**Who needs it and why**
- Warehouse operators who run and repair their own fleet. Their staff walk pallets from racks to workstations.
- Product: an autonomous mobile carrier with its own pallet lift. It fetches a pallet from a rack, carries it and sets it down on another rack, unattended.

**Load and racks**
- Euro pallets to EN 13698-1: 1200 x 800 x 144 mm, two lengthwise tunnels 227.5 wide and 100 high at 372.5 centres.
- The racks are 1300 long and 1182 wide overall, and open underneath. They hold the pallet by its long edges, underside 352 above the floor.
- Payload 500 kg. Centre of mass up to 1 m above the floor, 80 mm off centre lengthwise and 40 mm across.
- Raise the pallet at least 5 mm clear of the rack, in 5 s at most.
- 50 pallets a day, 250 days a year, for 5 years.

**Driving**
- At least 1.8 m/s laden. Stop from full speed within 2.5 m.
- Turn on the spot in a 1.8 m aisle.
- Dry concrete, uneven by up to 8 mm between wheels. At least 10 mm free under the body at all times.
- Detect people on all sides. A stop control within reach from either side.

**Size, power, surroundings**
- At most 1500 long, 1050 wide and 400 kg empty.
- 48 V system, 8.3 h running on a charge.
- The site's charging stations touch from below at two places 80 mm apart and give 35 A.
- Indoors, 5 to 40 °C, IP52.

**Upkeep**
- One fitter with hand tools changes the battery, any electronic unit or a drive tyre on site, within 30 minutes each.

**Making**
- 300 a year.
- The maker is a sheet-metal and machining shop. It has no press for drawn panels, and few fitters.

---

## What the rack leaves free

The pallet's underside is at 352 mm and its tunnels end at 452. Whatever lifts inside them must enter below 452, rise past it, and later let the pallet down onto the carrier.

| Way to lift | Result |
|---|---|
| Flat platform under the whole pallet | Hits the ledges that hold the pallet's long edges |
| Platform between the ledges | Leaves the outer runners unsupported |
| Two beams in the tunnels | Clear of the ledges; chosen |

The deck stands at 320. The beams are 161 wide at 382 centres, which leaves 28 mm at each tunnel's outer side. They are 87 high, so their tops enter at 407. A stroke of 70 takes them to 477, nominally 25 above contact. Over a dip the rear can lose 18 of that, so a stroke of 60 would leave it 3 short of contact. Lowered, the pallet stands on the deck and the beams are 13 mm clear of it.

## Turning and grip

With the driven axle at mid-length, the body sweeps a circle of 2 x 785 = 1570 mm. An axle 450 mm off the middle would sweep about 2.4 m, too much for the aisle.

Six wheels on a rigid frame would lift the drive wheels off an uneven floor. Sprung drive wheels fail on force. A laden stop at 1.2 m/s² takes 825 kg x 1.2 = 990 N. At a friction of 0.3 that needs 3.3 kN on the wheels, and springs that strong would carry the whole empty carrier (3.2 kN).

So each drive wheel shares a pivoted arm with a front caster. The pivots take 450/640 of a centred load, and the wheels 260/450 of that, or 0.41. Grip grows with payload: about 1.5 kN empty, 3.5 kN laden. Each arm swings 3° both ways, and sprung rear casters take up the floor's twist. The tail sinks with their springs, so behind the drive wheels the body starts 37 mm above the floor, against 26 in front.

Each wheel, 200 mm across, has a 750 W motor with a 15:1 gearbox.

- **Speed:** 191 rpm gives 2.0 m/s.
- **Torque:** a laden stop asks 990 N x 0.1 m / 2 = 50 N m; the drive gives 34 rated, 100 peak.
- **Bearings:** the wheel overhangs the outer 6205 by 28.5 mm, with 52 between bearings. Driving straight with a centred load, that bearing carries 1.75 x 80.5/52 = 2.7 kN. A sideways push of 1.2 kN at the floor adds 1.2 x 100/52 = 2.3 kN. The gearbox carries only torque.

## A jack inside 87 mm

An upright ball screw does not fit. Its nut (51 mm) and the stroke (70) already exceed the 83 mm inside a beam. Each beam therefore has two scissors, both moved by one horizontal screw.

The 140 mm links start with 35 mm between pin heights, so the pull is 135.6/35 = 3.9 times the load. With the payload 40 mm off centre, one beam lifts 3.1 kN including its own rising parts, and the pull is 12 kN, or 12.9 with friction in the scissors. The 400 W motor, 10:1 gearbox and 5 mm lead give 13.5 kN, which lifts about 3.25 kN after friction in the scissors. That is a 5% margin for a load that stands on the lowered beams. A Euro pallet meets them at least 13 mm higher, where the factor is down to 2.7.

The pull stays inside the beam. The thrust block's ears bear on the lower channel's walls: 12.9 kN / (2 x 16 x 5 mm²) = 81 MPa. The nut hangs on two trunnions at screw height, so it is spared the bending. Two posts carry the lowered beam, and the nut's yoke meets the thrust block at the top. Nothing mechanical joins the two beams; the controller keeps them level by their encoders.

A sheet guard keeps fingers out of the scissors, and the raised hood still overlaps it by 5 mm. The hood's noses therefore slope down by only 5 mm: with 15, the guard under them would have to be lower, and a gap of 5 would open.

## A box for wires, drawers for repairs

A tube frame would leave little height for wiring. We weld a flat box instead: a 4 mm middle plate and an 8 mm top plate, 88 apart on slotted ribs, with cables running through windows in the ribs. Webs below it form the bay for two drawers, electronics in front and battery behind. Each runs out 450 mm after two quarter-turn latches, and stays wired through loops that roll with it.

A fan draws air through a filter behind the upper left cover and keeps the bay under pressure. At half its free flow of 135 m³/h, 178 W of electronics warm the air by 8 K.

Two 275° laser scanners at opposite corners look through a slot round the body. Four stop buttons stand near the corners, on the long sides.

## Pieces

| Family | Material | Process and what it asks |
|---|---|---|
| Chassis plates, ribs, bogie arms | S235; middle and top plates S355 | Laser, weld, powder coat; slots locate the ribs |
| Covers, deck, hoods | Aluminium 5052 | Laser, bend; 2 mm covers, corners rolled, no drawn shapes |
| Straight rims | Aluminium 6063 | Extruded; one section, sawn to two lengths |
| Rim corners, signal lenses, control panel | ABS; PC | Moulded; draft and even walls |
| Light diffusers | PC | Extruded; one section |
| Camera insert | PA12 | Printed; angled pockets without a mould |
| Drawers | Steel DC01, 2 mm | Laser, bend, zinc |
| Lift channels; links | S235; S355 | Laser; seats reamed |
| Pins, axles | 42CrMo4 | Turned, hardened, ground |
| Hubs, spacers, trunnions | C45 | Turned, blackened |

Motors, screws, bearings, casters, slides, battery, controllers and sensors are catalogue parts, so the operator can replace them.

## Assembly and service

The chassis is welded outward from its middle plate, and the pivot collars are reamed in line. Bogies go in from below. Then come wiring, rim, covers, drawers, deck and beams. The side covers go on last, because the beams' leads are plugged in through the open sides.

The battery lifts out after three plugs and two straps. With the carrier jacked and a side hatch off, a drive wheel is freed by one screw and drawn off sideways with a puller.

## Verdicts

| Target | Verdict |
|---|---|
| 1500 x 1050 mm | Met: 1350 x 952 over the stop buttons |
| 400 kg | Met by estimate: 325 kg; to be weighed |
| 1.8 m aisle | Met: 1.57 m |
| 500 kg, off centre | Lift met by calculation, about 5% margin at worst; proof load to be tested |
| Clear of rack by 5 mm | Met before tolerances: 25 nominal, about 17 at the rear once the casters sink under an off-centre load, less 10 if they stand in a dip of 8, which leaves 7. Tyre squash, bending and the rack's tolerance must fit into the 2 to spare, and are to be worked out; to be tested |
| Lift in 5 s | Met: 4.7 s |
| 1.8 m/s | Met: 1.8, laden or empty; the drive could give 2.0 |
| Stop in 2.5 m | Controlled: 1.4 m plus reaction, 1.8 in reverse. Brakes alone, laden: 720 N, which from 2.0 m/s takes 2.3 m plus reaction and leaves only 0.1 s for it. The controller therefore holds the speed to 1.8 m/s, empty too, since no sensor tells it of a load: 1.9 m, which leaves 0.3 s. To be tested |
| Uneven floor, 8 mm | To be tested; the bogies allow 24 mm between their wheels. Empty, the rear springs yield only above their preload of 450 N each, so the drive wheels' grip on a twisted floor must be worked out |
| 10 mm under the body | Met by calculation: 26 empty. The tail starts at 37; the rear springs, bottomed, take 16 of that, and a bump of 8 under it takes 8 more, or a dip of 8 under the rear casters 10, which leaves 11. Starting at 26, it would have nothing left. To be tested |
| 125,000 lift cycles | Screw about 130,000 at a constant 12.9 kN; bearings and linkage to be tested |
| 8.3 h | **Missed** in steady work: 1.63 kWh / 8.3 h = 197 W, of which electronics take up to 178. Laden at full speed, with a rolling resistance of 2%, it lasts about 3 h. That asks for 2.8 times the battery, which the drawer can't hold. To the buyer: may it recharge between pallets? |
| Charging | Contacts met: two underneath, 80 mm apart. 35 A would refill 34 Ah in about an hour; the battery's maker must confirm that it takes this rate |
| IP52, 5 to 40 °C | To be tested; depends on sealant in the cover seams, which isn't in the model yet, and on the air outlets: with the fan off, only wire mesh keeps dust out, and they may need filters |
| People detection, stop controls | Coverage met by layout: each scanner sees 270° round its corner, so the two views close the ring. Each long side has two stop buttons, but only 245 mm up; to the buyer: is that within reach? Response to be tested |
| 30-minute repairs | To be tested; the tyre is bonded on, so it is changed with its wheel, from stock |
| 300 a year, few fitters | No drawn panels: met, covers are bent or rolled. Fitters' hours per carrier are still to be worked out |

**Weak spots**
- The rack's ledges and the running gap share the 32 mm between deck and pallet, and its posts and the side gaps share 115 mm a side. To the buyer: how thick are the ledges, and how wide is the opening?
- On brakes alone the empty carrier asks for a friction of 0.53 and may slide. At 0.3 it stops in about 1.2 m plus reaction, but may swerve. This stays open: either tests show that it keeps its line, or it needs brakes that follow the load.
- Forward, with the load at its limits, the rear casters lift only at about 2 m/s², against 1.2 in a stop.

**Open points**
- Reversing with the load aft lightens the drive wheels; a stop then asks for an estimated 0.38, over the 0.3 we count on. The controller therefore brakes at 0.9 m/s² in reverse, laden or empty: 0.38 x 0.9/1.2 = 0.29, and 1.8 m plus reaction from 1.8 m/s. That grip is to be tested.
- The model below has the battery that fits its drawer, not one for 8.3 h of steady work. Its release waits for the buyer's answer on recharging.

design.py (build123d, millimetres) builds the pieces and their assembly, and ends with product, the parts list, where each made piece names the folder of its shop programs. Its other words: bodies: what moves as one, the first standing still; joins: how the copies of a body hold; joints: a tree, each at 0 in the pose drawn; stops: copies that meet at the end of a range; loops: pins that close a linkage; couples: gears, screws, belts and cables; rolls: how it runs on the floor; cables: drawn only; order: each copy with the way it comes from, and how far; show: about six seconds of the product at work; along: threaded on before the wire is fixed; bends: pressed aside as the other moves; carries: the load of its use; yearly: how many are made in a year; spec: the ratings, loads, sizes and flows of such a product; drives: what moves each axis; tools: tool points with their payload. Part 1 of 5:

FILE: design.py
"""Autonomous pallet carrier: a 1350 x 910 base on two driven bogies and four casters, with two 1200 mm lift beams."""

import math
from functools import cache

from build123d import *

# The front is -x, the left side -y. Sizes of symmetric things are measured from the robot's middle, heights from the floor.

# ---------------------------------------------------------------- outside
RIM_X, RIM_Y, RIM_R = 675, 455, 75
RIM_Z, RIM_TOP, RIM_W, RIM_EDGE, RIM_WALL, RIM_FLANGE = 280, 318, 22.5, 12, 3, 44
RIM_STEP_X, RIM_STEP_Y = 427, 279  # where the corners begin to step in
STEP = 22  # hatches and straight rims lie this far behind the corners
DECK_Z, DECK_T, DECK_INSET = 320, 8, 23
DECK_SCREWS = {8: (485, 338), 6: (485, 362)}  # thread: place
# A flush lid in the deck lifts out between the beams, and lays the chassis terminals open
LID_X, LID_L, LID_W, LID_T, LID_R, LID_GAP = -276, 300, 216, 6, 10, 0.5
LID_OPENING, LID_SEAL, LID_SEAL_INSET, LID_SPACER = (240, 188), (8, 3), 3, (10, 5.3)  # the foam's width and free thickness; spacers leave it 2
LID_SCREWS = [(LID_X + x, y) for x in (-140, 140) for y in (-90, 90)]
# A liner closes the rim's hollow from below, and the upper covers' edges press 1.7 into the foam strip under it
LINER_T, LINER_DROP, LINER_EDGES, LINER_RELIEF, RIM_SEAL = 3, 15, (3.4, 42), 12, (25, 5)  # edges and relief: from the rim's face
COVER_X, COVER_Y, COVER_R, SKIN, SKIN_R = 652, 440, 55, 2, 2
COVER_STEP_X, COVER_STEP_Y, SEAM_X, SEAM_Y, SEAM = 420, 256, 386, 222, 1
SKIRT_Z, LEDGE_Z, SLOT_Z, HATCH_TOP = 41, 167, 210, 206
SIDE_Y, END_X = COVER_Y - STEP, COVER_X - STEP
FOOT, FOOT_HOLE, FOOT_ZS = 30, 18, (60, 140)  # the corner covers' feet, behind the hatches
SIDE_LIP, END_RETURN = 18, 48  # a side hatch's lower flange ends in a lip that bears on the wall; an end hatch's is screwed to its drawer
HATCH_SEAL, SILL_SEAL, SEAL_SQUEEZE, SILL_SQUEEZE = (10, 8), (12, 4), 3, 1  # foam strips over and under an end hatch: width and height, and how far the shut drawer presses them in
LATCH_X, LATCH_Y, LATCH_Z = 367, 204, 187
LATCH_STUD, LATCH_BAR, LATCH_BAR_W, LATCH_RING = 10, 18, 6, (23, 17.5, 3)  # the ring: outside, bore, free thickness
LATCH_PLAY = 0.4
LAMP_X, LAMP_Y, LAMP_Z, LAMP_W, LAMP_H, LAMP_R = 512, 280, 245.5, 31, 57, 5
LENS_W, LENS_H, LENS_WALL, LENS_DEEP = 38, 64, 2, 6
STOP_X, STOP_Z, STOP_HOLE = 447, 245, 22.3
BACKING_W, BACKING_H, BACKING_T, BACKING_UP = 42, 52, 1, 4
PANEL_Z0, PANEL_Z1, PANEL_PAST, PANEL_FACE, PANEL_T = 218, 274, 4, 34, 3
BUTTON_PITCH, BUTTON_HOLE, BUTTON_NUT_ROOM = 28, 19.2, 25.6
BUTTONS = [(i * BUTTON_PITCH, (PANEL_Z0 + PANEL_Z1 + j * BUTTON_PITCH) / 2) for i, j in ((-1, -1), (0, -1), (1, -1), (-1, 1), (1, 1))]
PANEL_SCREWS, PANEL_BOSS, PANEL_PILOT, PANEL_HEEL, PANEL_DRAFT = [(21, -44), (21, 44)], 6.4, 2.3, 2, 1
STRIP_Z, STRIP_H, STRIP_DEEP, STRIP_SIDE, STRIP_END = 180, 14, 6, 640, 330
STRIP_LEAD_X, STRIP_LEAD_Y = 290, 100
ANTENNA_X, ANTENNA_UP, ANTENNA = 520, 18, (100, 16, 1.5)  # inside two of the plastic rim corners
SCANNER_X, SCANNER_Y, SCANNER_D, SCANNER_Z, SCANNER_TOP = 596, 382, 96, 75, 207
INSERT_Y, INSERT_Z, INSERT_PROUD, INSERT_WALL, INSERT_LAP = 170, 64, 4, 3, 9
POCKET_Y, POCKET_BACK_Y, POCKET_Z, POCKET_TOP_X, POCKET_FLOOR_X = 152, 122, 80, 575, 597
CAMERA_AT, CAMERA_YAW, CAMERA_TILT = (-601, 33, 120), 32, 21
CAMERA_L, CAMERA_W, CAMERA_DEEP, CAMERA_PROUD, CAMERA_HOLES = 90, 25, 22, 3, 45
CORNER = (COVER_X - COVER_R, COVER_Y - COVER_R)  # centre of a corner's round

# ---------------------------------------------------------------- chassis
CLEARANCE = 26
WEB_Y, WEB_T, ARCH_W, ARCH_Z = 165, 5, 124, 172
WALL_Y, WALL_X, WALL_T, WALL_R, WALL_Z, WALL_START, WALL_CUT = 364, 578, 6, 8, 37, 112, 78
FLOOR_Z, FLOOR_T, FLOOR_START = 37, 4, 100
BULKHEAD_X, BULKHEAD_T = 140, 4
MID_Z, MID_T, MID_X, MID_Y, MID_CUT = SLOT_Z + SKIN, 4, 612, 394, 52
TOP_T = 8
TOP_Z, BAY_Z = DECK_Z - DECK_T - TOP_T, MID_Z + MID_T
RIB_T, RIB_X, RIB_Y, RIB_XS, RIB_EDGE = 4, 600, 380, (-410, -142, 142, 410), 16
SIDE_SOFFIT_SCREWS = [(x, 384) for x in (-300, 0, 300)]
END_SOFFIT_SCREWS = [(600, y) for y in (-120, 120)]
CORNER_SOFFIT_SCREWS = [(460, 384), (600, 296)]
RIM_HOLE = 33  # from the rim's face to its screws
SIDE_RIM_XS, END_RIM_YS = (-300, -80, 80, 300), (-195, -65, 65, 195)
LINER_Z = TOP_Z - RIM_WALL - LINER_DROP - LINER_T
CORNER_RIM_SCREWS = [(470, RIM_Y - RIM_HOLE), (629, 409), (RIM_X - RIM_HOLE, 320)]
SENSOR_X, SENSOR_Y, SENSOR_Z, SENSOR_LEAD, SENSOR_T, SENSOR_DIP = 470, 258, 60, 67, 19, 10
RISERS = [(SENSOR_X, 344), (558, SENSOR_Y), (STRIP_LEAD_X + 40, 344)]  # where the sensors' cables rise behind the wall
SCANNER_PLUGS, SCANNER_PLUG_Z, BUSH_HOLE = [(x, -66) for x in (-10, 10)], 50, 14  # behind a scanner: supply with the stop circuit, and Ethernet
BRACKET_T, BRACKET_W, BRACKET_L, BRACKET_SCREW_Z, BRACKET_PITCH, SCANNER_PITCH = 4, 80, 105, 51, 50, 56
CONTACT_L, CONTACT_W, CONTACT_T, CONTACT_X, CONTACT_Y, INSULATOR_T = 320, 30, 5, -270, 40, 6
CONTACT_SCREW_XS, INSULATOR_SCREW_XS, INSULATOR_SCREW_Y, INSULATOR_Y = (-410, -170), (-420, -300, -180), 64, 71
TERMINAL_X, TERMINAL_H, TERMINAL_HOLE, TERMINAL_RISER_Y = -120, 12, 11, 78
# The fan draws air from the top of the rear left wheelhouse, through a filter that slides out behind the upper side cover, and keeps the bay under pressure.
# The air runs down into the nose of the front drawer, back over its electronics, and out through screens into the motor bay.
FAN_AT, FAN_S, FAN_T, FAN_PITCH = (240, -300), 120, 25, 105
FILTER_W, FILTER_T, FILTER_FRAME, FILTER_TAB_W, GUIDE_BACK = 95, 10, 4, 40, 10
SCREEN_S, SCREEN_T, SCREEN_PITCH, OUTLET_YS, OUTLET_Z = 80, 4, 71.5, (-96, 0, 96), 95
GLAND_THREAD, GLAND_XS = 16, {"motor": -100, "brake": -70, "encoder": -100}
WELL_X, WELL_Y, CAP_LAP = 36, 31, 8  # the middle plate's capped windows, into which the drive wheels swing

# ---------------------------------------------------------------- running gear
WHEEL_D, WHEEL_W, WHEEL_Y, TYRE_BORE, TYRE_GAP = 200, 50, 335, 160, 0.1  # the gap takes the retaining compound
AXLE_Z = WHEEL_D / 2
# The drive wheels carry 1.5 kN of the empty robot: a safety stop asks them for a friction of 0.3, and the brakes alone, when the power fails, for 0.53.
PIVOT_X, PIVOT_D, BOGIE_SWING = -190, 25, 3
BOSS_D, BOSS_BORE, PIVOT_BUSH, PIVOT_COLLAR_L, WELD_GAP = 45, 26, (PIVOT_D, 28, 21.5, 35), 18, 0.4
KEEPER_T, KEEPER_BITE, KEEPER_PITCH, KEEPER_UP = 5, 4, 36, 26
ARM_T, ARM_TOP, ARM_NOSE, PAD_T = 20, 185, -413, 10
BUFFER_D, BUFFER_H, BUFFER_XS = 25, 20, (PIVOT_X - 135, PIVOT_X + 135)
CASTER_X, CASTER_Y, CASTER_D, CASTER_W, CASTER_H, CASTER_TRAIL, CASTER_PLATE_T = 450, 265, 100, 40, 130, 35, 6
CASTER_BOLTS = [(x, y) for x in (-30, 30) for y in (-40, 40)]
# The rear casters are sprung, and take up the floor's twist. Their preload carries the empty robot; the rated load sinks them by 4 of their 13 mm
REAR_CASTER_W, REAR_CASTER_H, REAR_CASTER_TRAIL, REAR_CASTER_SWING = 50, 180, 30, 11
REAR_CASTER_BOLTS = [(x, y) for x in (-40, 40) for y in (-52.5, 52.5)]
PLAY, BOSS_PLAY = 0.3, 0.5  # side play between cut pieces; of a bogie between its collars
PIVOT_Y = WEB_Y + 1
PIVOT_COLLAR_YS = (PIVOT_Y, WALL_Y - 1 - PIVOT_COLLAR_L)
BOSS_END = BOSS_PLAY + (PIVOT_BUSH[1] - PIVOT_D) / 2
BOSS_Y = PIVOT_Y + PIVOT_COLLAR_L + BOSS_END
BOSS_L = PIVOT_COLLAR_YS[1] - BOSS_END - BOSS_Y
PIVOT_L = WALL_Y + 12 - PIVOT_Y
# The hub is measured outward from the gearbox's flange
HUB_FLANGE_T, HUB_FLANGE_D, HUB_D, HUB_L, HUB_PCD = 12, 130, 66, 80, 112
HUB_Y = CASTER_Y - ARM_T / 2 - HUB_FLANGE_T
HUB_BEARING, SEAL = (25, 52, 15), (32, 47, 7)  # 6205; lip seal
SEAL_SHOULDER, SEAL_LEAD_IN = 44, (29.2, 3.8)  # the lip runs up a cone of 20 degrees, to DIN 3760
HUB_PILOT, HUB_SPACER = 4, 37
HUB_SEAT = HUB_PILOT + 2 * HUB_BEARING[2] + HUB_SPACER
COLLAR_L, WHEEL_HUB_D, WHEEL_HUB_L, RING_D, RING_T, STUB_D, STUB_L = 11, 50, 44, 44, 8, 24, 46
AXLE_THREAD, WHEEL_HOLE, AXLE_SEAT = 15, 24, HUB_BEARING[0] + 0.01  # k5
DRIVE_KEY, KEY_ROOM = (8, 7, 40, 4), 0.3  # DIN 6885: width, height, length, depth in the shaft; both bear 87 MPa or less at 100 N m
WHEEL_KEY_Z, STUB_KEY_Z = HUB_SEAT + COLLAR_L + WHEEL_HUB_L / 2, -STUB_L / 2 - 1
HUB_BOLTS = [(HUB_PCD / 2 * math.sin(math.radians(a)), HUB_PCD / 2 * math.cos(math.radians(a))) for a in range(0, 360, 60)]
DRIVE = {"size": 96, "gear": 86, "motor": 85, "brake": 40, "encoder": 22, "shaft": 14}
DRIVE_RATIO, DRIVE_FLANGE_T = 15, 10

# ---------------------------------------------------------------- drawers
SLIDE_L, SLIDE_H, SLIDE_DEEP, SLIDE_Z, SLIDE_X = 450, 45, 12.7, 70, 600
CABINET_RAIL_HOLES, DRAWER_RAIL_HOLES = (37, 229, 421), (35, 225, 415)  # back from the slide's front end
SHIM_T = 1.5  # picked from 0.5 to 3 for the welded chassis, to leave each slide its 12.7 to 13.5
TRAY_T, TRAY_Z, TRAY_TOP, TRAY_BACK, TRAY_NOSE_TOP = 2, 46, 108, 168, 70
TRAY_Y, TRAY_FLOOR = WEB_Y - SHIM_T - SLIDE_DEEP, TRAY_Z + TRAY_T
# Both drawers stay wired when they are pulled. Two looms join the front one's terminals to the chassis terminals, whose hood reaches down through the middle plate.
BAY_X, LOOM_Z, LOOM_YS, DRAWER_TERMINALS_Z = BULKHEAD_X + BULKHEAD_T, 190, (105, 78), 160
LOOM_END_YS, LOOM_HOOD, LOOM_HOOD_XS = (-72, -45), 14, (-250, -200)  # the hood's reach round a loom's middle
PORT_ROWS, PORT_PITCH = (14, 42, 70), 33  # the rows are staggered, so that each lead leaves sideways between the plugs of the next rows
NOSE_SCREWS = [(608, -110), (608, 110)]
CARRIER_UP, CARRIER_T, CARRIER_X, CARRIER_L, CARRIER_W = 45, 2, -304, 216, 282
CARRIER_Z, CARRIER_BACK = TRAY_FLOOR + CARRIER_UP, CARRIER_X + CARRIER_L / 2
CARRIER_POSTS = [(CARRIER_X + x, y) for x in (-92, 92) for y in (-132, 132)]
BOARD_L, BOARD_W, BOARD_T, BOARD_UP, BOARD_X, BOARD_Y = 100, 110, 1.6, 6, -254, 66
BOARD_PLUGS = {  # the first is the supply
    "Power board": [(16, -47), *((-41, y) for y in range(-41, 26, 11)), (-22, 47), (6, 47), (18, 47)],
    "Light board": [*((-41, y) for y in (-30, -8, 16)), *((41, y) for y in (-33, -11, 11, 33))],
    "Lamp board": [(0, 0)]}
BOARD_HOLES = [(x, y) for x in (-45, 45) for y in (-50, 50)]
BATTERY_L, BATTERY_W, BATTERY_H, BATTERY_X = 290, 230, 125, 360  # it stands 12 clear of the rim when its drawer is out
STRAP_W, STRAP_FOOT, STRAP_SEAT, STRAP_XS = 30, 26, 3, (270, 450)
STRAP_SCREW_Y = BATTERY_W / 2 + 19
SPEAKER_AT, SPEAKER_W, SPEAKER_PITCH, SPEAKER_CUT = (-300, -112), 66, 53, 58
EAR, EAR_T = 12, 2  # the fixing ears of the bought cases
CASES = {  # length along the ears, width, height
    "Computer": (100, 140, 55), "Safety controller": (100, 120, 70), "Router": (100, 80, 28), "Motor controller": (96, 83, 25),
    "Contactor": (50, 60, 62), "Junction box": (60, 90, 22), "Lift socket": (70, 50, 24), "Braking resistor": (100, 60, 30),
    "Chassis terminals": (160, 236, 24), "Drawer terminals": (240, 28, 30),
    "Disconnect switch": (50, 90, 50), "Fuse block": (76, 56, 30), "Charging socket": (38, 56, 20), "Release switch": (26, 56, 24)}
SERVICE_X, SERVICE_YS = 524, {"Fuse block": 96, "Disconnect switch": 7, "Charging socket": -63, "Release switch": -121}  # in a row between battery and rear hatch
RESISTOR_AT = (250, 310)

# ---------------------------------------------------------------- lift beams, measured from a beam's middle on the deck
BEAM_L, BEAM_W, BEAM_H, BEAM_Y, STROKE = 1200, 161, 87, 191, 70  # they enter the tunnels of a pallet to EN 13698-1
NOSE_L, NOSE_W, NOSE_DROP, HOOD_T, HOOD_R, HOOD_GAP = 60, 98, 5, 3, 3, 3
HOOD_SCREWS = [(x, y) for x in (-291, -267, 520) for y in (-30, 30)]
CHANNEL_L, CHANNEL_W, CHANNEL_H, CHANNEL_T = 1060, 140, 40, 5
GUARD_L, GUARD_W, GUARD_H, GUARD_T = 1084, 152, 78, 1  # the raised hood still overlaps it by 5
GUARD_NOSE_H, GUARD_NOSE_GAP, GUARD_NOSE_W = 78, 2, 91  # it closes the room under the raised hood's nose
FRAME_H, INSIDE = BEAM_H - HOOD_T - GUARD_T, CHANNEL_W / 2 - CHANNEL_T
BEAM_BOLT_XS, POST_XS, POST_D, POST_THREAD = (-515, -290, 290, 515), (-320, 320), 24, 14
GROMMET_X, GROMMET_HOLE = -250, 30
TRACK_L, TRACK_W, TRACK_T, TRACK_PITCH = 56, 110, 3, 24
ROLLER_D, ROLLER_W, PIN_D, SHOULDER_D, PIN_FIT, PIN_TAIL = 32, 15, 12, 16, 0.03, 3.1
LINK_L, LINK_W, LINK_T, LINK_BUSH, FEET = 140, 28, 8, (PIN_D, 14, 9, 20), (-480, 355)
PIN_Z = CHANNEL_T + TRACK_T + ROLLER_D / 2
RISE = FRAME_H - 2 * PIN_Z
SPAN = math.sqrt(LINK_L**2 - RISE**2)
PULL = SPAN - math.sqrt(LINK_L**2 - (RISE + STROKE) ** 2)  # the ball nut's travel
TRACK_XS = [foot + SPAN - PULL / 2 for foot in FEET]
LINK_PITCH, SPACER_L, SPACER_SEAT, BAR_T = LINK_T + 1 + PLAY, 4.4, 16, 8
SPACER_PLAY, SHOULDER_PLAY = 0.2, 0.1  # beside the links, at the spacers and on the centre axle; they guide the hood clear of the guard
OUTER_Y = INSIDE - SPACER_L - SPACER_PLAY - LINK_BUSH[2]  # inner faces of the outer links, the inner links and the pull bars
INNER_Y = OUTER_Y - LINK_PITCH
BAR_Y = INNER_Y - PLAY - BAR_T
SCREW_Z, SCREW_D, SCREW_LEAD, SCREW_L, LIFT_RATIO = 38, 25, 5, 122, 10
SCREW_END_D, SCREW_KEY = 14, (5, 5, 25, 3)  # in the gearbox's hollow output; the key bears 67 MPa at the drive's peak
THRUST_BEARING, BLOCK_X, BLOCK_L, BLOCK_Y, BLOCK_TOP = (17, 40, 12), 50, 38, 59, 68  # 7203
BLOCK_EAR_Y, BLOCK_EAR_Z, NOTCH_Z, NOTCH_PLAY = 72, 24, 22, 0.5  # the block's ears bear on notches in the channel's walls
BLOCK_SCREWS, BLOCK_THREAD, BLOCK_COUNTERBORE = [(x, s * 52) for s in (-1, 1) for x in (58, 80)], 13, (10, 5.5)
BLOCK_SLOT_Y, BLOCK_SLOT_W, BLOCK_SLOT_Z = 36, 18, 48
LANTERN_D, LANTERN_L, LANTERN_BORE, LANTERN_PILOT, LANTERN_PCD, LANTERN_HOLE = 64, 16, 34, 3, 52, 6
THRUST_SEAT = LANTERN_PILOT + 2 * THRUST_BEARING[2]
NUT_D, NUT_L, NUT_FLANGE_D, NUT_FLANGE_T, NUT_FLATS, NUT_PCD = 40, 51, 62, 10, 48, 51  # DIN 69051
YOKE_L, YOKE_H, YOKE_THREAD = 42, 56, 13
TRUNNION_D, TRUNNION_SEAT, TRUNNION_HEAD = 16, 4, (22, 4)  # the yoke hangs between the pull bars on two of them
TRUNNION_L = TRUNNION_SEAT + BAR_T + PLAY
YOKE_X = BLOCK_X + BLOCK_L + PULL  # at the top of the stroke the yoke meets the thrust block
TRUNNION_X = YOKE_X + YOKE_L / 2
TARGET_X, SWITCH_Y, SWITCH_H, SWITCH_PITCH = 265, BAR_Y - 7, 20, 18
SWITCHES = [(TARGET_X, SWITCH_Y), (TARGET_X - PULL, -SWITCH_Y)]
LIFT = {"size": 60, "gear": 60, "motor": 90, "brake": 32, "encoder": 20, "shaft": 8}

# ---------------------------------------------------------------- threads and retaining rings
PITCH = {3: 0.5, 4: 0.7, 5: 0.8, 6: 1, 8: 1.25, 10: 1.5, 16: 1.5}
CORE = {3: 2.5, 4: 3.3, 5: 4.2, 6: 5, 8: 6.8, 10: 8.5, 16: 14.5}
CLEAR = {3: 3.4, 4: 4.5, 5: 5.5, 6: 6.6, 8: 9, 10: 11}
CIRCLIPS = {12: (11.5, 1, 1.8, 3.3), 25: (23.9, 1.2, 3, 4.4)}  # DIN 471: groove, thickness, width, lug
STANDOFF_HOLE, CLINCH_HOLE = {3: 4.2, 5: 7.1}, {3: 4.2, 4: 5.4, 5: 6.4}
WASHERS = {3: (7, 3.2, 0.5), 4: (9, 4.3, 0.8), 5: (10, 5.3, 1)}  # ISO 7089: outside, bore, thickness

X, Y, Z = Vector(1, 0, 0), Vector(0, 1, 0), Vector(0, 0, 1)
SIGNS = (-1, 1)
UP = (Align.CENTER, Align.CENTER, Align.MIN)
DOWN = (Align.CENTER, Align.CENTER, Align.MAX)
CUT = Mode.SUBTRACT


# ================================================================ features that many pieces share
def plane(origin, normal=Z, x_dir=None):
    return Plane(origin, x_dir=x_dir, z_dir=normal)


def level(z):
    return Plane.XY.offset(z)


def facing(origin, normal):
    """An upright face seen from outside: its y is the height."""
    return plane(origin, normal, Z.cross(Vector(normal)))


def four(points):
    """The points in all four quadrants."""
    return list(dict.fromkeys((i * x + 0, j * y + 0) for x, y in points for i in SIGNS for j in SIGNS))


def diagonal(pcd):
    return four([(pcd / 2 * math.cos(math.pi / 4),) * 2])


def outline(points, r=0, radii=None):
    """A polygon with corners of radius r; radii gives single corners another."""
    turning = sum(a[0] * b[1] - b[0] * a[1] for a, b in zip(points, points[1:] + points[:1]))
    with BuildSketch() as sketch:
        Polygon(*(points if turning > 0 else points[::-1]), align=None)
        for k, point in enumerate(points):
            if radius := (radii or {}).get(k, r):
                fillet(min(sketch.vertices(), key=lambda v: math.dist((v.X, v.Y), point)), radius)
    return sketch.sketch


def window(x0, x1, y0, y1, r=0):
    return outline([(x0, y0), (x1, y0), (x1, y1), (x0, y1)], r)


def beside(points, t):
    """The polyline that runs t to the right of this one."""
    ways = [(Vector(b) - Vector(a)).normalized() for a, b in zip(points, points[1:])]
    right = [Vector(w.Y, -w.X) for w in ways]
    shifts = [right[0], *((a + b) / (1 + a.dot(b)) for a, b in zip(right, right[1:])), right[-1]]
    return [(p[0] + t * s.X, p[1] + t * s.Y) for p, s in zip(points, shifts)]


def bent(points, t, r, radii=None):
    """The section of a bent sheet, t thick to the right of the points, with inner radius r (radii: at single bends)."""
    back, inner, outer = beside(points, t), [], []
    for k in range(1, len(points) - 1):
        a, b, c = (Vector(p) for p in points[k - 1:k + 2])
        concave, convex = (back[k], points[k]) if (b - a).cross(c - b).Z < 0 else (points[k], back[k])
        radius = (radii or {}).get(k, r)
        inner.append((concave, radius))
        outer.append((convex, radius + t))
    with BuildSketch() as sketch:
        Polygon(*back, *points[::-1], align=None)
        for point, radius in inner + outer:
            fillet(min(sketch.vertices(), key=lambda v: math.dist((v.X, v.Y), point)), radius)
    return sketch.sketch


def turned(profile):
    """Revolves a profile of (diameter, z) about z."""
    revolve(Plane.XZ * outline([(d / 2, z) for d, z in profile]), Axis.Z)


def sleeve(outer, bore, z0, z1, edge=0.3):
    """The profile of a ring with broken edges."""
    return [(bore, z0 + edge), (bore + 2 * edge, z0), (outer - 2 * edge, z0), (outer, z0 + edge), (outer, z1 - edge), (outer - 2 * edge, z1), (bore + 2 * edge, z1), (bore, z1 - edge)]


def holes(face, points, d, depth):
    with Locations(*[face.location * Pos(*p) for p in points]):
        Cylinder(d / 2, depth, align=DOWN, mode=CUT)


def bosses(face, points, d, height):
    with Locations(*[face.location * Pos(*p) for p in points]):
        Cylinder(d / 2, height, align=UP)


def countersinks(face, points, m, depth):
    """Clearance holes for the heads of ISO 10642."""
    holes(face, points, CLEAR[m], depth)
    with Locations(*[face.location * Pos(*p) for p in points]):
        Cone(CLEAR[m] / 2, 1.12 * m, 1.12 * m - CLEAR[m] / 2, align=DOWN, mode=CUT)


def blind_threads(face, points, m, depth):
    """Tapped holes, drilled three pitches deeper than the thread."""
    drilled = depth + 3 * PITCH[m]
    holes(face, points, m, depth)
    holes(face, points, CORE[m], drilled)
    with Locations(*[face.location * Pos(*p, -drilled) for p in points]):
        Cone(0, CORE[m] / 2, CORE[m] / 2 / math.tan(math.radians(59)), align=DOWN, mode=CUT)


def cut_out(face, sketch, depth):
    extrude(face * sketch, amount=depth, dir=-face.z_dir, mode=CUT)


def slot(a, b, width):
    with BuildSketch() as sketch:
        with Locations((Vector(a) + Vector(b)) / 2):
            SlotCenterToCenter(math.dist(a, b), width, rotation=math.degrees(math.atan2(b[1] - a[1], b[0] - a[0])))
    return sketch.sketch


SCREEN_SCREWS, FAN_SCREWS = [(s * SCREEN_PITCH / 2,) * 2 for s in SIGNS], four([(FAN_PITCH / 2,) * 2])


def grille(face, depth):
    """Slots under a vent screen, and the holes for its screws."""
    for y in range(-30, 31, 10):
        half = math.sqrt((SCREEN_S / 2 - 7) ** 2 - y**2)
        cut_out(face, slot((y, -half), (y, half), 6), depth)
    holes(face, SCREEN_SCREWS, 4, depth)


def centred(length, width, r):
    return window(-length / 2, length / 2, -width / 2, width / 2, r)


def other_hand(part):
    with BuildPart() as twin:
        add(part)
        mirror(about=Plane.XZ, mode=Mode.REPLACE)
    return twin.part


def ear_holes(case):
    length, width, _ = CASES[case]
    return [(s * (length + EAR) / 2, s * (width / 2 - 8)) for s in SIGNS]


def under(*cases):
    """Where the screws of bought cases go into the plate under them."""
    return [tuple((place * Pos(*p)).position)[:2] for case in cases for place in CASE_AT[case] for p in ear_holes(case)]


def stages(unit):
    """The z of the rear faces of a gear motor's gearbox, motor, brake and encoder, from its flange."""
    return [-sum(unit[k] for k in ("gear", "motor", "brake", "encoder")[:n]) for n in (1, 2, 3, 4)]


CASE_AT = {
    "Computer": [Pos(-470, 70, TRAY_FLOOR)], "Safety controller": [Pos(-470, -76, TRAY_FLOOR)], "Router": [Pos(-290, 70, TRAY_FLOOR)],
    "Motor controller": [Pos(-356, y, CARRIER_Z + CARRIER_T) * Rot(Z=90) for y in (-62, 62)],
    "Contactor": [Pos(x, y, BAY_Z) * Rot(Z=90) for x, y in ((80, -310), (-80, -310), (80, 310))],  # behind the upper side covers, like the next two
    "Braking resistor": [Pos(*RESISTOR_AT, BAY_Z)], "Lift socket": [Pos(-270, s * 320, BAY_Z) for s in SIGNS],
    "Junction box": [Pos(i * 495, j * 269, BAY_Z) for i in SIGNS for j in SIGNS],
    "Chassis terminals": [Pos(LID_X, 0, BAY_Z) * Rot(Z=90)], "Drawer terminals": [facing((CARRIER_BACK - CARRIER_T, 0, DRAWER_TERMINALS_Z), -X).location],
    **{case: [Pos(SERVICE_X + CASES[case][1] / 2, y, TRAY_FLOOR) * Rot(Z=-90)] for case, y in SERVICE_YS.items()}}
BAY_CASES, FLOOR_CASES = ("Contactor", "Braking resistor", "Lift socket", "Junction box"), ("Computer", "Safety controller", "Router")
DRIVE_LEAD_UP = DRIVE["size"] / 2 + 14
DRIVE_SOCKETS = {"motor": (stages(DRIVE)[1] + 30, 22), "brake": (stages(DRIVE)[2] + 14, 12), "encoder": (stages(DRIVE)[3] + 11, 14)}  # z, diameter
GLANDS = [(x, s * (HUB_Y + DRIVE_SOCKETS[stage][0])) for s in SIGNS for stage, x in GLAND_XS.items()]
DIAGONAL = Vector(1, 1).normalized()
WALL_LINE = [(WALL_START, WALL_Y), (WALL_X - WALL_CUT, WALL_Y), (WALL_X, WALL_Y - WALL_CUT), (WALL_X, WEB_Y)]
WALL_SIDE, WALL_END = plane((0, WALL_Y, 0), Y, -X), facing((WALL_X, 0, 0), X)
WALL_CORNER = facing((WALL_X - WALL_CUT / 2, WALL_Y - WALL_CUT / 2, 0), DIAGONAL)
SCANNER_OUT = (Vector(SCANNER_X, SCANNER_Y) - WALL_CORNER.origin).dot(DIAGONAL)
SCANNER_SEAT = Pos(SCANNER_X, SCANNER_Y, SCANNER_Z) * Rot(Z=-45)
SCANNER_RISERS = [tuple((SCANNER_SEAT * Pos(*p)).position)[:2] for p in SCANNER_PLUGS]
BAND_LINE = [(SEAM_X, SIDE_Y), (COVER_STEP_X, COVER_Y), (COVER_X, COVER_Y), (COVER_X, COVER_STEP_Y), (END_X, SEAM_Y)]
BAND_SIDE, BAND_END = plane((0, COVER_Y, 0), Y, -X), facing((COVER_X, 0, 0), X)


# ================================================================ chassis: a weldment of laser-cut plates
def make_web():
    half, face = WALL_X - WALL_T, Plane.XZ
    with BuildPart() as web:
        extrude(face * window(-half, half, CLEARANCE, MID_Z), amount=WEB_T, dir=Y)
        cut_out(face, window(-ARCH_W / 2, ARCH_W / 2, -50, ARCH_Z, 45), WEB_T)  # the gear motor swings in here
        cut_out(face, window(0, half + 1, 0, WALL_Z), WEB_T)  # the tail sinks with the rear casters' springs
        holes(face, [(PIVOT_X, AXLE_Z)], BOSS_D + WELD_GAP, WEB_T)
        holes(face, [(s * (SLIDE_X - x), SLIDE_Z) for x in CABINET_RAIL_HOLES for s in SIGNS], 4, WEB_T)
    return web.part


def keyhole(face, x, clearance, depth):
    """It guides a latch's stud, and lets the cross bar pass when that is level."""
    half = (LATCH_BAR - LATCH_BAR_W) / 2
    holes(face, [(x, LATCH_Z)], LATCH_STUD + clearance, depth)
    cut_out(face, slot((x - half, LATCH_Z), (x + half, LATCH_Z), LATCH_BAR_W + clearance), depth)


@cache
def make_wheelhouse_wall():
    with BuildPart() as wall:
        extrude(level(WALL_Z) * bent(WALL_LINE, WALL_T, WALL_R), amount=MID_Z - WALL_Z)
        holes(WALL_SIDE, [(PIVOT_X, AXLE_Z)], BOSS_D + WELD_GAP, WALL_T)
        holes(WALL_SIDE, [(PIVOT_X + s * KEEPER_PITCH / 2, AXLE_Z + KEEPER_UP) for s in SIGNS], 6, WALL_T)
        keyhole(WALL_SIDE, -LATCH_X, 1, WALL_T)
        keyhole(WALL_END, LATCH_Y, 1, WALL_T)
        holes(WALL_CORNER, [(s * BRACKET_PITCH / 2, BRACKET_SCREW_Z) for s in SIGNS], 6, WALL_T)
        for face, foot, sensor in ((WALL_SIDE, FOOT_HOLE - SEAM_X, -SENSOR_X), (WALL_END, SEAM_Y - FOOT_HOLE, SENSOR_Y)):
            holes(face, [(foot, z) for z in FOOT_ZS], 5, WALL_T)
            holes(face, [(sensor, SENSOR_Z)], 4, WALL_T)
            holes(face, [(sensor, SENSOR_Z + SENSOR_LEAD)], BUSH_HOLE, WALL_T)
        holes(WALL_SIDE, [(-STRIP_LEAD_X, STRIP_Z)], BUSH_HOLE, WALL_T)
    return wall.part


def make_wheelhouse_wall_mirrored():
    return other_hand(make_wheelhouse_wall())


def make_rear_floor():
    with BuildPart() as floor:
        extrude(window(FLOOR_START, WALL_X, -WEB_Y, WEB_Y), amount=FLOOR_T)
    return floor.part


CONTACT_SCREWS = [(x, s * CONTACT_Y) for s in SIGNS for x in CONTACT_SCREW_XS]
TERMINALS = [(TERMINAL_X, s * CONTACT_Y) for s in SIGNS]
INSULATOR_SCREWS = [(x, s * INSULATOR_SCREW_Y) for s in SIGNS for x in INSULATOR_SCREW_XS]
SPEAKER_GRILLE = plane((*SPEAKER_AT, 0), -Z, X)


def make_front_floor():
    top = level(FLOOR_T)
    with BuildPart() as floor:
        extrude(window(-WALL_X, -FLOOR_START, -WEB_Y, WEB_Y), amount=FLOOR_T)
        holes(top, INSULATOR_SCREWS, 4, FLOOR_T)
        holes(top, CONTACT_SCREWS, 20, FLOOR_T)  # air round the live screws
        for s in SIGNS:
            cut_out(top, slot((TERMINAL_X, s * CONTACT_Y), (TERMINAL_X, s * (CONTACT_Y + 14)), 20), FLOOR_T)
        grille(SPEAKER_GRILLE, FLOOR_T)
    return floor.part


def make_rear_bulkhead():
    with BuildPart() as bulkhead:
        extrude(Plane.YZ * window(-WEB_Y, WEB_Y, FLOOR_Z + FLOOR_T, MID_Z), amount=BULKHEAD_T)
    return bulkhead.part


OUTLETS = [facing((0, y, OUTLET_Z), -X) for y in OUTLET_YS]


def make_bulkhead():
    with BuildPart() as bulkhead:
        add(make_rear_bulkhead())
        for face in OUTLETS:
            grille(face, BULKHEAD_T)
    return bulkhead.part


def make_pivot_collar():
    """Four are welded in on a mandrel, and reamed in line afterwards."""
    with BuildPart() as collar:
        turned(sleeve(BOSS_D, PIVOT_D, 0, PIVOT_COLLAR_L, 0.8))
    return collar.part


def make_caster_bridge():
    near, far = WEB_Y + WEB_T - CASTER_Y, WALL_Y - WALL_T - CASTER_Y
    with BuildPart() as bridge:
        extrude(outline([(-55, near), (55, near), (55, far - 15), (40, far), (-55, far)]), amount=PAD_T)
        cut_out(level(PAD_T), slot((SENSOR_X - CASTER_X, RISERS[0][1] - CASTER_Y), (SENSOR_X - CASTER_X, far + 10), 16), PAD_T)
        holes(level(PAD_T), REAR_CASTER_BOLTS, 10, PAD_T)
    return bridge.part


CABLE_HOLES = four(RISERS[:2]) + [(s * x, s * y) for x, y in (RISERS[2], *SCANNER_RISERS) for s in SIGNS] + [(TERMINAL_X, s * TERMINAL_RISER_Y) for s in SIGNS]
LOOM_HOOD_YS = (LOOM_END_YS[0] - LOOM_HOOD, LOOM_END_YS[1] + LOOM_HOOD)


def make_middle_plate():
    top = level(MID_T)
    corner = [(MID_X, MID_Y - MID_CUT), (MID_X - MID_CUT, MID_Y)]
    with BuildPart() as plate:
        extrude(outline([(i * x, j * y) for i, j in ((1, 1), (-1, 1), (-1, -1), (1, -1)) for x, y in corner[::i * j]], 10), amount=MID_T)
        for s, back in zip(SIGNS, (RIB_XS[0] - RIB_T, BAY_X + 2)):
            cut_out(top, window(back, s * 560, -140, 140, 12), MID_T)  # over a drawer
            cut_out(top, window(-WELL_X, WELL_X, s * WHEEL_Y - WELL_Y, s * WHEEL_Y + WELL_Y, 6), MID_T)
        cut_out(top, window(*(edge + s for edges in (LOOM_HOOD_XS, LOOM_HOOD_YS) for edge, s in zip(edges, SIGNS)), 4), MID_T)
        cut_out(plane((*FAN_AT, MID_T)), centred(FILTER_W - 2 * FILTER_FRAME, FAN_S - 2 * FILTER_FRAME, 6), MID_T)  # the air inlet
        holes(plane((*FAN_AT, MID_T)), FAN_SCREWS, 4, MID_T)
        holes(top, GLANDS, GLAND_THREAD, MID_T)
        holes(top, CABLE_HOLES, BUSH_HOLE, MID_T)
        holes(top, four(SIDE_SOFFIT_SCREWS + END_SOFFIT_SCREWS + CORNER_SOFFIT_SCREWS), 4, MID_T)
        holes(top, [(x, s * CASTER_Y) for x in BUFFER_XS for s in SIGNS], CLEAR[6], MID_T)
        holes(top, under(*BAY_CASES, "Chassis terminals"), 4, MID_T)
    return plate.part


def make_filter_guide():
    """The fan stands on it, and the filter slides in from -y."""
    top, half, pocket = level(FILTER_T), FAN_S / 2, FILTER_W / 2 + PLAY
    with BuildPart() as guide:
        extrude(window(-half, half, -half, half + GUIDE_BACK, 3), amount=FILTER_T)
        cut_out(top, outline([(-pocket - 2, -half), (pocket + 2, -half), (pocket, 3 - half), (pocket, half + PLAY), (-pocket, half + PLAY), (-pocket, 3 - half)], 0, {3: 2, 4: 2}), FILTER_T)
        holes(top, FAN_SCREWS, CLEAR[4], FILTER_T)
    return guide.part


def make_wheel_cap():
    with BuildPart() as cap:
        extrude(window(-WELL_X - CAP_LAP, WELL_X + CAP_LAP, -WELL_Y - CAP_LAP, WELL_Y + CAP_LAP, 10), amount=MID_T)
    return cap.part


def rib(half, crossings, bays, from_top):
    """An upright rib along x, with halving slots and cable windows."""
    height = TOP_Z - BAY_Z
    with BuildPart() as plate:
        extrude(Plane.XZ * window(-half, half, 0, height), amount=RIB_T / 2, both=True)
        face = Plane.XZ.offset(RIB_T / 2)
        for x in crossings:
            cut_out(face, window(x - RIB_T / 2 - 0.15, x + RIB_T / 2 + 0.15, height / 2, height + 1 if from_top else -1), RIB_T)
        for x0, x1 in bays:
            cut_out(face, window(x0, x1, RIB_EDGE, height - RIB_EDGE, 20), RIB_T)
    return plate.part


def make_long_rib():
    return rib(RIB_X, RIB_XS, [(s * a, s * b) for a, b in ((12, 118), (166, 266), (286, 386), (434, 570)) for s in SIGNS], True)


def make_cross_rib():
    return rib(RIB_Y, [s * (WEB_Y + WEB_T / 2) for s in SIGNS], [(s * a, s * b) for a, b in ((10, 144), (192, 356)) for s in SIGNS], False)


def deck_outline(inset):
    x, y = RIM_X - inset, RIM_Y - inset
    corner = [(x - STEP, RIM_STEP_Y - STEP), (x, RIM_STEP_Y), (x, y), (RIM_STEP_X, y), (RIM_STEP_X - STEP, y - STEP)]
    points = [(i * px, j * py) for i, j in ((1, 1), (-1, 1), (-1, -1), (1, -1)) for px, py in corner[::i * j]]
    return outline(points, 0, {k: RIM_R - inset for k in range(2, 20, 5)})


RIM_SCREWS = four([*((x, RIM_Y - STEP - RIM_HOLE) for x in SIDE_RIM_XS), *((RIM_X - STEP - RIM_HOLE, y) for y in END_RIM_YS), *CORNER_RIM_SCREWS])
BEAM_BOLTS = [(x, s * BEAM_Y) for s in SIGNS for x in BEAM_BOLT_XS]
BEAM_LEADS = [(GROMMET_X, s * BEAM_Y) for s in SIGNS]


def make_top_plate():
    top = level(TOP_T)
    with BuildPart() as plate:
        extrude(deck_outline(DECK_INSET + 0.5), amount=TOP_T)
        for x0, x1 in ((-590, -435), (-117, 117), (167, 385), (435, 590)):
            cut_out(top, window(x0, x1, -140, 140, 20), TOP_T)
        cut_out(top, Pos(X=LID_X) * centred(*LID_OPENING, 6), TOP_T)
        cut_out(top, Pos(*RESISTOR_AT) * centred(150, 90, 20), TOP_T)
        holes(plane((*FAN_AT, TOP_T)), FAN_SCREWS, 14, TOP_T)  # the driver reaches the fan's screws
        for i, j in four([(1, 1)]):  # over the junction boxes
            cut_out(top, window(i * 435, i * 590, j * 222, j * 318, 20), TOP_T)
        for s in SIGNS:  # over the contactors and the lift sockets
            cut_out(top, window(-117, 117, s * 255, s * 365, 20), TOP_T)
            cut_out(top, window(-335, -205, s * 275, s * 365, 20), TOP_T)
        holes(top, RIM_SCREWS + LID_SCREWS, 5, TOP_T)
        for m, place in DECK_SCREWS.items():
            holes(top, four([place]), m, TOP_T)
        holes(top, BEAM_BOLTS, 6, TOP_T)
        holes(top, BEAM_LEADS, 28, TOP_T)
    return plate.part


def make_deck():
    top = level(DECK_T)
    with BuildPart() as deck:
        extrude(deck_outline(DECK_INSET), amount=DECK_T)
        for m, place in DECK_SCREWS.items():
            countersinks(top, four([place]), m, DECK_T)
        holes(top, BEAM_BOLTS, CLEAR[8], DECK_T)  # under the beams
        holes(top, BEAM_LEADS, GROMMET_HOLE + 10, DECK_T)
        cut_out(top, Pos(X=LID_X) * centred(LID_L + 2 * LID_GAP, LID_W + 2 * LID_GAP, LID_R + LID_GAP), DECK_T)
    return deck.part


def make_deck_lid():
    with BuildPart() as lid:
        extrude(Pos(X=LID_X) * centred(LID_L, LID_W, LID_R), amount=LID_T)
        countersinks(level(LID_T), LID_SCREWS, 5, LID_T)
    return lid.part


# ================================================================ rim
RIM_DRAFT = math.tan(math.radians(1))


def rim_section(flange_t, filled=False):
    """Across the rim, x outward from its face and y up from its lower edge; filled: with the hollow under it."""
    height, seat, w = RIM_TOP - RIM_Z, TOP_Z - RIM_Z, RIM_WALL
    lean, inner = height * RIM_DRAFT, (height - seat) * RIM_DRAFT
    skin = [(0, 0), (-lean, height), (inner - RIM_W, height), (-RIM_W, seat), (-RIM_FLANGE, seat), (-RIM_FLANGE - 0.1, seat - flange_t)]
    if filled:
        return outline([*skin, (-RIM_FLANGE - 1, 0)], 0, {1: RIM_EDGE, 2: 1})
    hollow = [(w - RIM_W - 0.1, seat - flange_t), (w + inner - RIM_W, height - w), (-w - lean, height - w), (-w, 0)]
    return outline(skin + hollow, 0, {1: RIM_EDGE, 2: 1, 6: 2, 7: 1, 8: RIM_EDGE - w})


def rim_corner(section):
    """The section led round a corner and through both steps, from the rim's lower edge at the centre of the round."""
    side, end = plane((0, RIM_R, 0), X, Y), plane((RIM_R, 0, 0), -Y, X)
    along, across = RIM_X - RIM_R - RIM_STEP_X, RIM_Y - RIM_R - RIM_STEP_Y
    with BuildPart() as rim:
        revolve(end * section, Axis.Z, 90)
        extrude(side * section, amount=along, dir=-X)
        extrude(end * section, amount=across, dir=-Y)
        extrude(side.offset(-along) * section, amount=STEP * math.sqrt(2), dir=-DIAGONAL)
        extrude(end.offset(across) * section, amount=STEP * math.sqrt(2), dir=-DIAGONAL)
        split(bisect_by=plane((-along - STEP + 0.1, 0, 0), (1, 0, -RIM_DRAFT)))  # draft on both ends
        split(bisect_by=plane((0, -across - STEP + 0.1, 0), (0, 1, -RIM_DRAFT)))
    return rim.part


RIM_CENTRE = (RIM_X - RIM_R, RIM_Y - RIM_R)
CORNER_RIM_HOLES = [(x - RIM_CENTRE[0], y - RIM_CENTRE[1]) for x, y in CORNER_RIM_SCREWS]


@cache
def make_rim_corner():
    with BuildPart() as rim:
        add(rim_corner(rim_section(RIM_WALL)))
        holes(level(TOP_Z - RIM_Z), CORNER_RIM_HOLES, CLEAR[5], RIM_WALL)
    return rim.part


def make_rim_corner_mirrored():
    return other_hand(make_rim_corner())


def straight_rim(half, screws):
    with BuildPart() as rim:
        extrude(Plane.YZ * rim_section(RIM_WALL), amount=half, both=True)
        holes(level(TOP_Z - RIM_Z), [(x, -RIM_HOLE) for x in screws], CLEAR[5], RIM_WALL)
    return rim.part


def make_side_rim():
    return straight_rim(RIM_STEP_X - STEP - 0.4, SIDE_RIM_XS)


def make_end_rim():
    return straight_rim(RIM_STEP_Y - STEP - 0.4, END_RIM_YS)


def rim_quarter(outer, inner, gap):
    """A quarter of the band between two distances from the rim's face."""
    with BuildSketch() as quarter:
        add(deck_outline(outer))
        add(deck_outline(inner), mode=CUT)
        add(window(gap, RIM_X, gap, RIM_Y), mode=Mode.INTERSECT)
    return quarter.sketch


def make_rim_liner():
    top, relief = level(LINER_T), ANTENNA[0] / 2 + 10
    with BuildPart() as liner:
        extrude(rim_quarter(*LINER_EDGES, PLAY), amount=LINER_T)
        cut_out(top, window(ANTENNA_X - relief, ANTENNA_X + relief, RIM_Y - LINER_RELIEF, RIM_Y + LINER_RELIEF, 4), LINER_T)  # it keeps clear of an antenna
        holes(top, [p for p in RIM_SCREWS if min(p) > 0], CLEAR[5], LINER_T)
    return liner.part


# ================================================================ covers: bent aluminium sheet
@cache
def make_lower_band():
    side, end = WALL_Y + SKIN, WALL_X + SKIN
    line = [(SEAM_X - FOOT, side), (SEAM_X, side), *BAND_LINE, (end, SEAM_Y), (end, SEAM_Y - FOOT)]
    with BuildPart() as band:
        extrude(level(SKIRT_Z) * bent(line, SKIN, SKIN_R, {4: COVER_R - SKIN}), amount=LEDGE_Z - SKIN - SKIRT_Z)
        holes(WALL_SIDE.offset(SKIN), [(FOOT_HOLE - SEAM_X, z) for z in FOOT_ZS], CLEAR[6], SKIN)
        holes(WALL_END.offset(SKIN), [(SEAM_Y - FOOT_HOLE, z) for z in FOOT_ZS], CLEAR[6], SKIN)
    return band.part


def make_lower_band_mirrored():
    return other_hand(make_lower_band())


def corner_outline():
    """The plan of a corner cover, from its band in to the chassis wall."""
    inside = beside([(WALL_X, SEAM_Y), *WALL_LINE[2:0:-1], (SEAM_X, WALL_Y)], 1)
    return outline(BAND_LINE + inside, 0, {0: 4, 1: 4, 2: COVER_R, 3: 4, 4: 4, 6: 15, 7: 15})


def make_ledge():
    with BuildPart() as ledge:
        extrude(corner_outline(), amount=SKIN)
    return ledge.part


def make_scanner_ledge():
    with BuildPart() as ledge:
        extrude(corner_outline(), amount=SKIN)
        cut_out(level(SKIN), slot((SCANNER_X, SCANNER_Y), (SCANNER_X - 100, SCANNER_Y - 100), SCANNER_D + 3), SKIN)
    return ledge.part


def soffit(openings):
    with BuildPart() as plate:
        extrude(corner_outline(), amount=SKIN)
        holes(level(SKIN), CORNER_SOFFIT_SCREWS, 5, SKIN)
        for points, d in openings:
            holes(level(SKIN), points, d, SKIN)
    return plate.part

def make_soffit():
    return soffit([(SCANNER_RISERS, BUSH_HOLE + 2)])


def make_panel_soffit():
    return soffit([([tuple((Pos(*CORNER) * Rot(Z=45) * Pos(*p)).position)[:2] for p in PANEL_SCREWS], 3.4)])


@cache
def make_upper_band():
    with BuildPart() as band:
        extrude(level(MID_Z) * bent(BAND_LINE, SKIN, SKIN_R, {2: COVER_R - SKIN}), amount=RIM_Z - PLAY - MID_Z)
        for face, at in ((BAND_SIDE, -LAMP_X), (BAND_END, LAMP_Y)):
            cut_out(face, window(at - LAMP_W / 2, at + LAMP_W / 2, LAMP_Z - LAMP_H / 2, LAMP_Z + LAMP_H / 2, LAMP_R), SKIN)
        holes(BAND_SIDE, [(-STOP_X, STOP_Z)], STOP_HOLE, SKIN)
    return band.part


def make_upper_band_mirrored():
    return other_hand(make_upper_band())


def make_panel_band():
    with BuildPart() as band:
        add(make_upper_band_mirrored())
        cut_out(level(PANEL_Z1), window(CORNER[0] - PANEL_PAST, RIM_X, -RIM_Y, PANEL_PAST - CORNER[1]), PANEL_Z1 - PANEL_Z0)
    return band.part


PANEL_R = COVER_R - SKIN - PLAY
PANEL_REACH, PANEL_BASE = PANEL_R * math.sqrt(2), PANEL_Z0 - PANEL_T


def panel_room(x0, x1):
    """The height between the panel's two shelves, drafted from x0 to x1."""
    opens = abs(x1 - x0) * math.tan(math.radians(PANEL_DRAFT))
    return Plane.XZ * outline([(x0, PANEL_Z0), (x1, PANEL_Z0 - opens), (x1, PANEL_Z1 + opens), (x0, PANEL_Z1)])


def panel_body():
    """The control panel with its hollow filled. It stands behind the band's window; x points out through the corner."""
    with BuildPart() as body:
        extrude(level(MID_Z) * outline([(0, -PANEL_REACH), (PANEL_REACH, 0), (0, PANEL_REACH)], 0, {1: PANEL_R}), amount=RIM_Z - MID_Z)
        split(bisect_by=plane((PANEL_FACE, 0, PANEL_Z1 + PANEL_T), (math.tan(math.radians(PANEL_DRAFT)), 0, 1)), keep=Keep.BOTTOM)
        extrude(panel_room(PANEL_FACE, PANEL_REACH), amount=PANEL_REACH, both=True, mode=CUT)
        cut_out(level(PANEL_BASE), window(PANEL_HEEL, PANEL_REACH, -PANEL_REACH, PANEL_REACH), PANEL_BASE - MID_Z)  # the heel carries a push on the buttons
        bosses(level(MID_Z), PANEL_SCREWS, PANEL_BOSS, PANEL_BASE - MID_Z)
    return body.part


def panel_hollow():
    back, half = PANEL_FACE - PANEL_T, PANEL_REACH - PANEL_T * math.sqrt(2)
    with BuildPart() as hollow:
        extrude(level(MID_Z) * outline([(0, -half), (half, 0), (0, half)]), amount=RIM_Z - MID_Z)
        extrude(panel_room(back, 0), amount=half, both=True, mode=Mode.INTERSECT)
        bosses(Plane.YZ.offset(back - PANEL_T), BUTTONS, BUTTON_NUT_ROOM, PANEL_T)
        bosses(Plane.YZ.offset(back), BUTTONS, BUTTON_HOLE, PANEL_T)
    return hollow.part


def make_control_panel():
    with BuildPart() as panel:
        add(panel_body())
        add(panel_hollow(), mode=CUT)
        holes(level(PANEL_Z0), PANEL_SCREWS, PANEL_PILOT, PANEL_Z0 - MID_Z)
    return panel.part


def upper_cover(half, out, wall, screws):
    with BuildPart() as cover:
        extrude(Plane.YZ * bent([(out, RIM_Z - PLAY), (out, SLOT_Z), (wall + 3, SLOT_Z)], SKIN, SKIN_R), amount=half, both=True)
        holes(level(MID_Z), screws, 5, SKIN)
    return cover.part


def make_upper_side_cover():
    return upper_cover(SEAM_X - SEAM, SIDE_Y, WALL_Y, SIDE_SOFFIT_SCREWS)


def make_upper_end_cover():
    return upper_cover(SEAM_Y - SEAM, END_X, WALL_X, [(y, x) for x, y in END_SOFFIT_SCREWS])


def latch_quadrant():
    """The room in which a latch's lug turns, from upright (shut) to level (open)."""
    with BuildSketch() as quadrant:
        Circle((LATCH_BAR + LATCH_PLAY) / 2)
        with Locations(((LATCH_BAR_W + LATCH_PLAY) / 2, -(LATCH_BAR_W + LATCH_PLAY) / 2)):
            Rectangle(LATCH_BAR, LATCH_BAR, align=(Align.MAX, Align.MIN), mode=Mode.INTERSECT)
    return quadrant.sketch


def hatch(half, out, wall, foot, latch, lead):
    """A hatch that faces +y: the slot's back wall, the ledge, the skirt and a lower flange, which runs through the points of its foot."""
    back = wall + SKIN
    face = facing((0, back, 0), Y)
    with BuildPart() as cover:
        line = [(back, HATCH_TOP), (back, LEDGE_Z), (out, LEDGE_Z), (out, SKIRT_Z), *foot]
        extrude(Plane.YZ * bent(line, SKIN, SKIN_R), amount=half, both=True)
        for s in SIGNS:
            keyhole(face, s * latch, LATCH_PLAY, SKIN)
            cut_out(face, Pos(s * latch, LATCH_Z) * latch_quadrant(), SKIN)
        holes(face, [(-lead, STRIP_Z)], 6, SKIN)
    return cover.part


def make_side_hatch():
    with BuildPart() as cover:
        add(hatch(SEAM_X - SEAM, SIDE_Y, WALL_Y, [(WALL_Y, SKIRT_Z), (WALL_Y, SKIRT_Z + SIDE_LIP)], LATCH_X, STRIP_LEAD_X))
        for s in SIGNS:  # room for the corner covers' feet
            cut_out(level(SKIRT_Z + SIDE_LIP), window(s * (SEAM_X - FOOT - SKIN), s * SEAM_X, WALL_Y - 1, WALL_Y + 4 * SKIN), SIDE_LIP)
    return cover.part


@cache
def make_rear_hatch():
    with BuildPart() as cover:
        add(hatch(SEAM_Y - SEAM, END_X, WALL_X, [(END_X - END_RETURN, SKIRT_Z)], LATCH_Y, -STRIP_LEAD_Y))
        holes(level(SKIRT_Z + SKIN), [(y, x) for x, y in NOSE_SCREWS], CLEAR[5], SKIN)
    return cover.part


def make_front_hatch():
    half = INSERT_Y - INSERT_LAP
    with BuildPart() as cover:
        add(make_rear_hatch())
        cut_out(level(HATCH_TOP), window(-half, half, WALL_X - 1, END_X + 1), HATCH_TOP - INSERT_Z - INSERT_LAP)
    return cover.part


def make_light_rail():
    """It bridges the front hatch over the cameras' recess, and carries the status strip."""
    half, face = INSERT_Y - INSERT_LAP, facing((0, WALL_X + SKIN, 0), Y)
    with BuildPart() as rail:
        extrude(face * window(-half, half, LEDGE_Z + SKIN, HATCH_TOP), amount=-SKIN)
        holes(face, [(-STRIP_LEAD_Y, STRIP_Z)], 6, SKIN)
    return rail.part
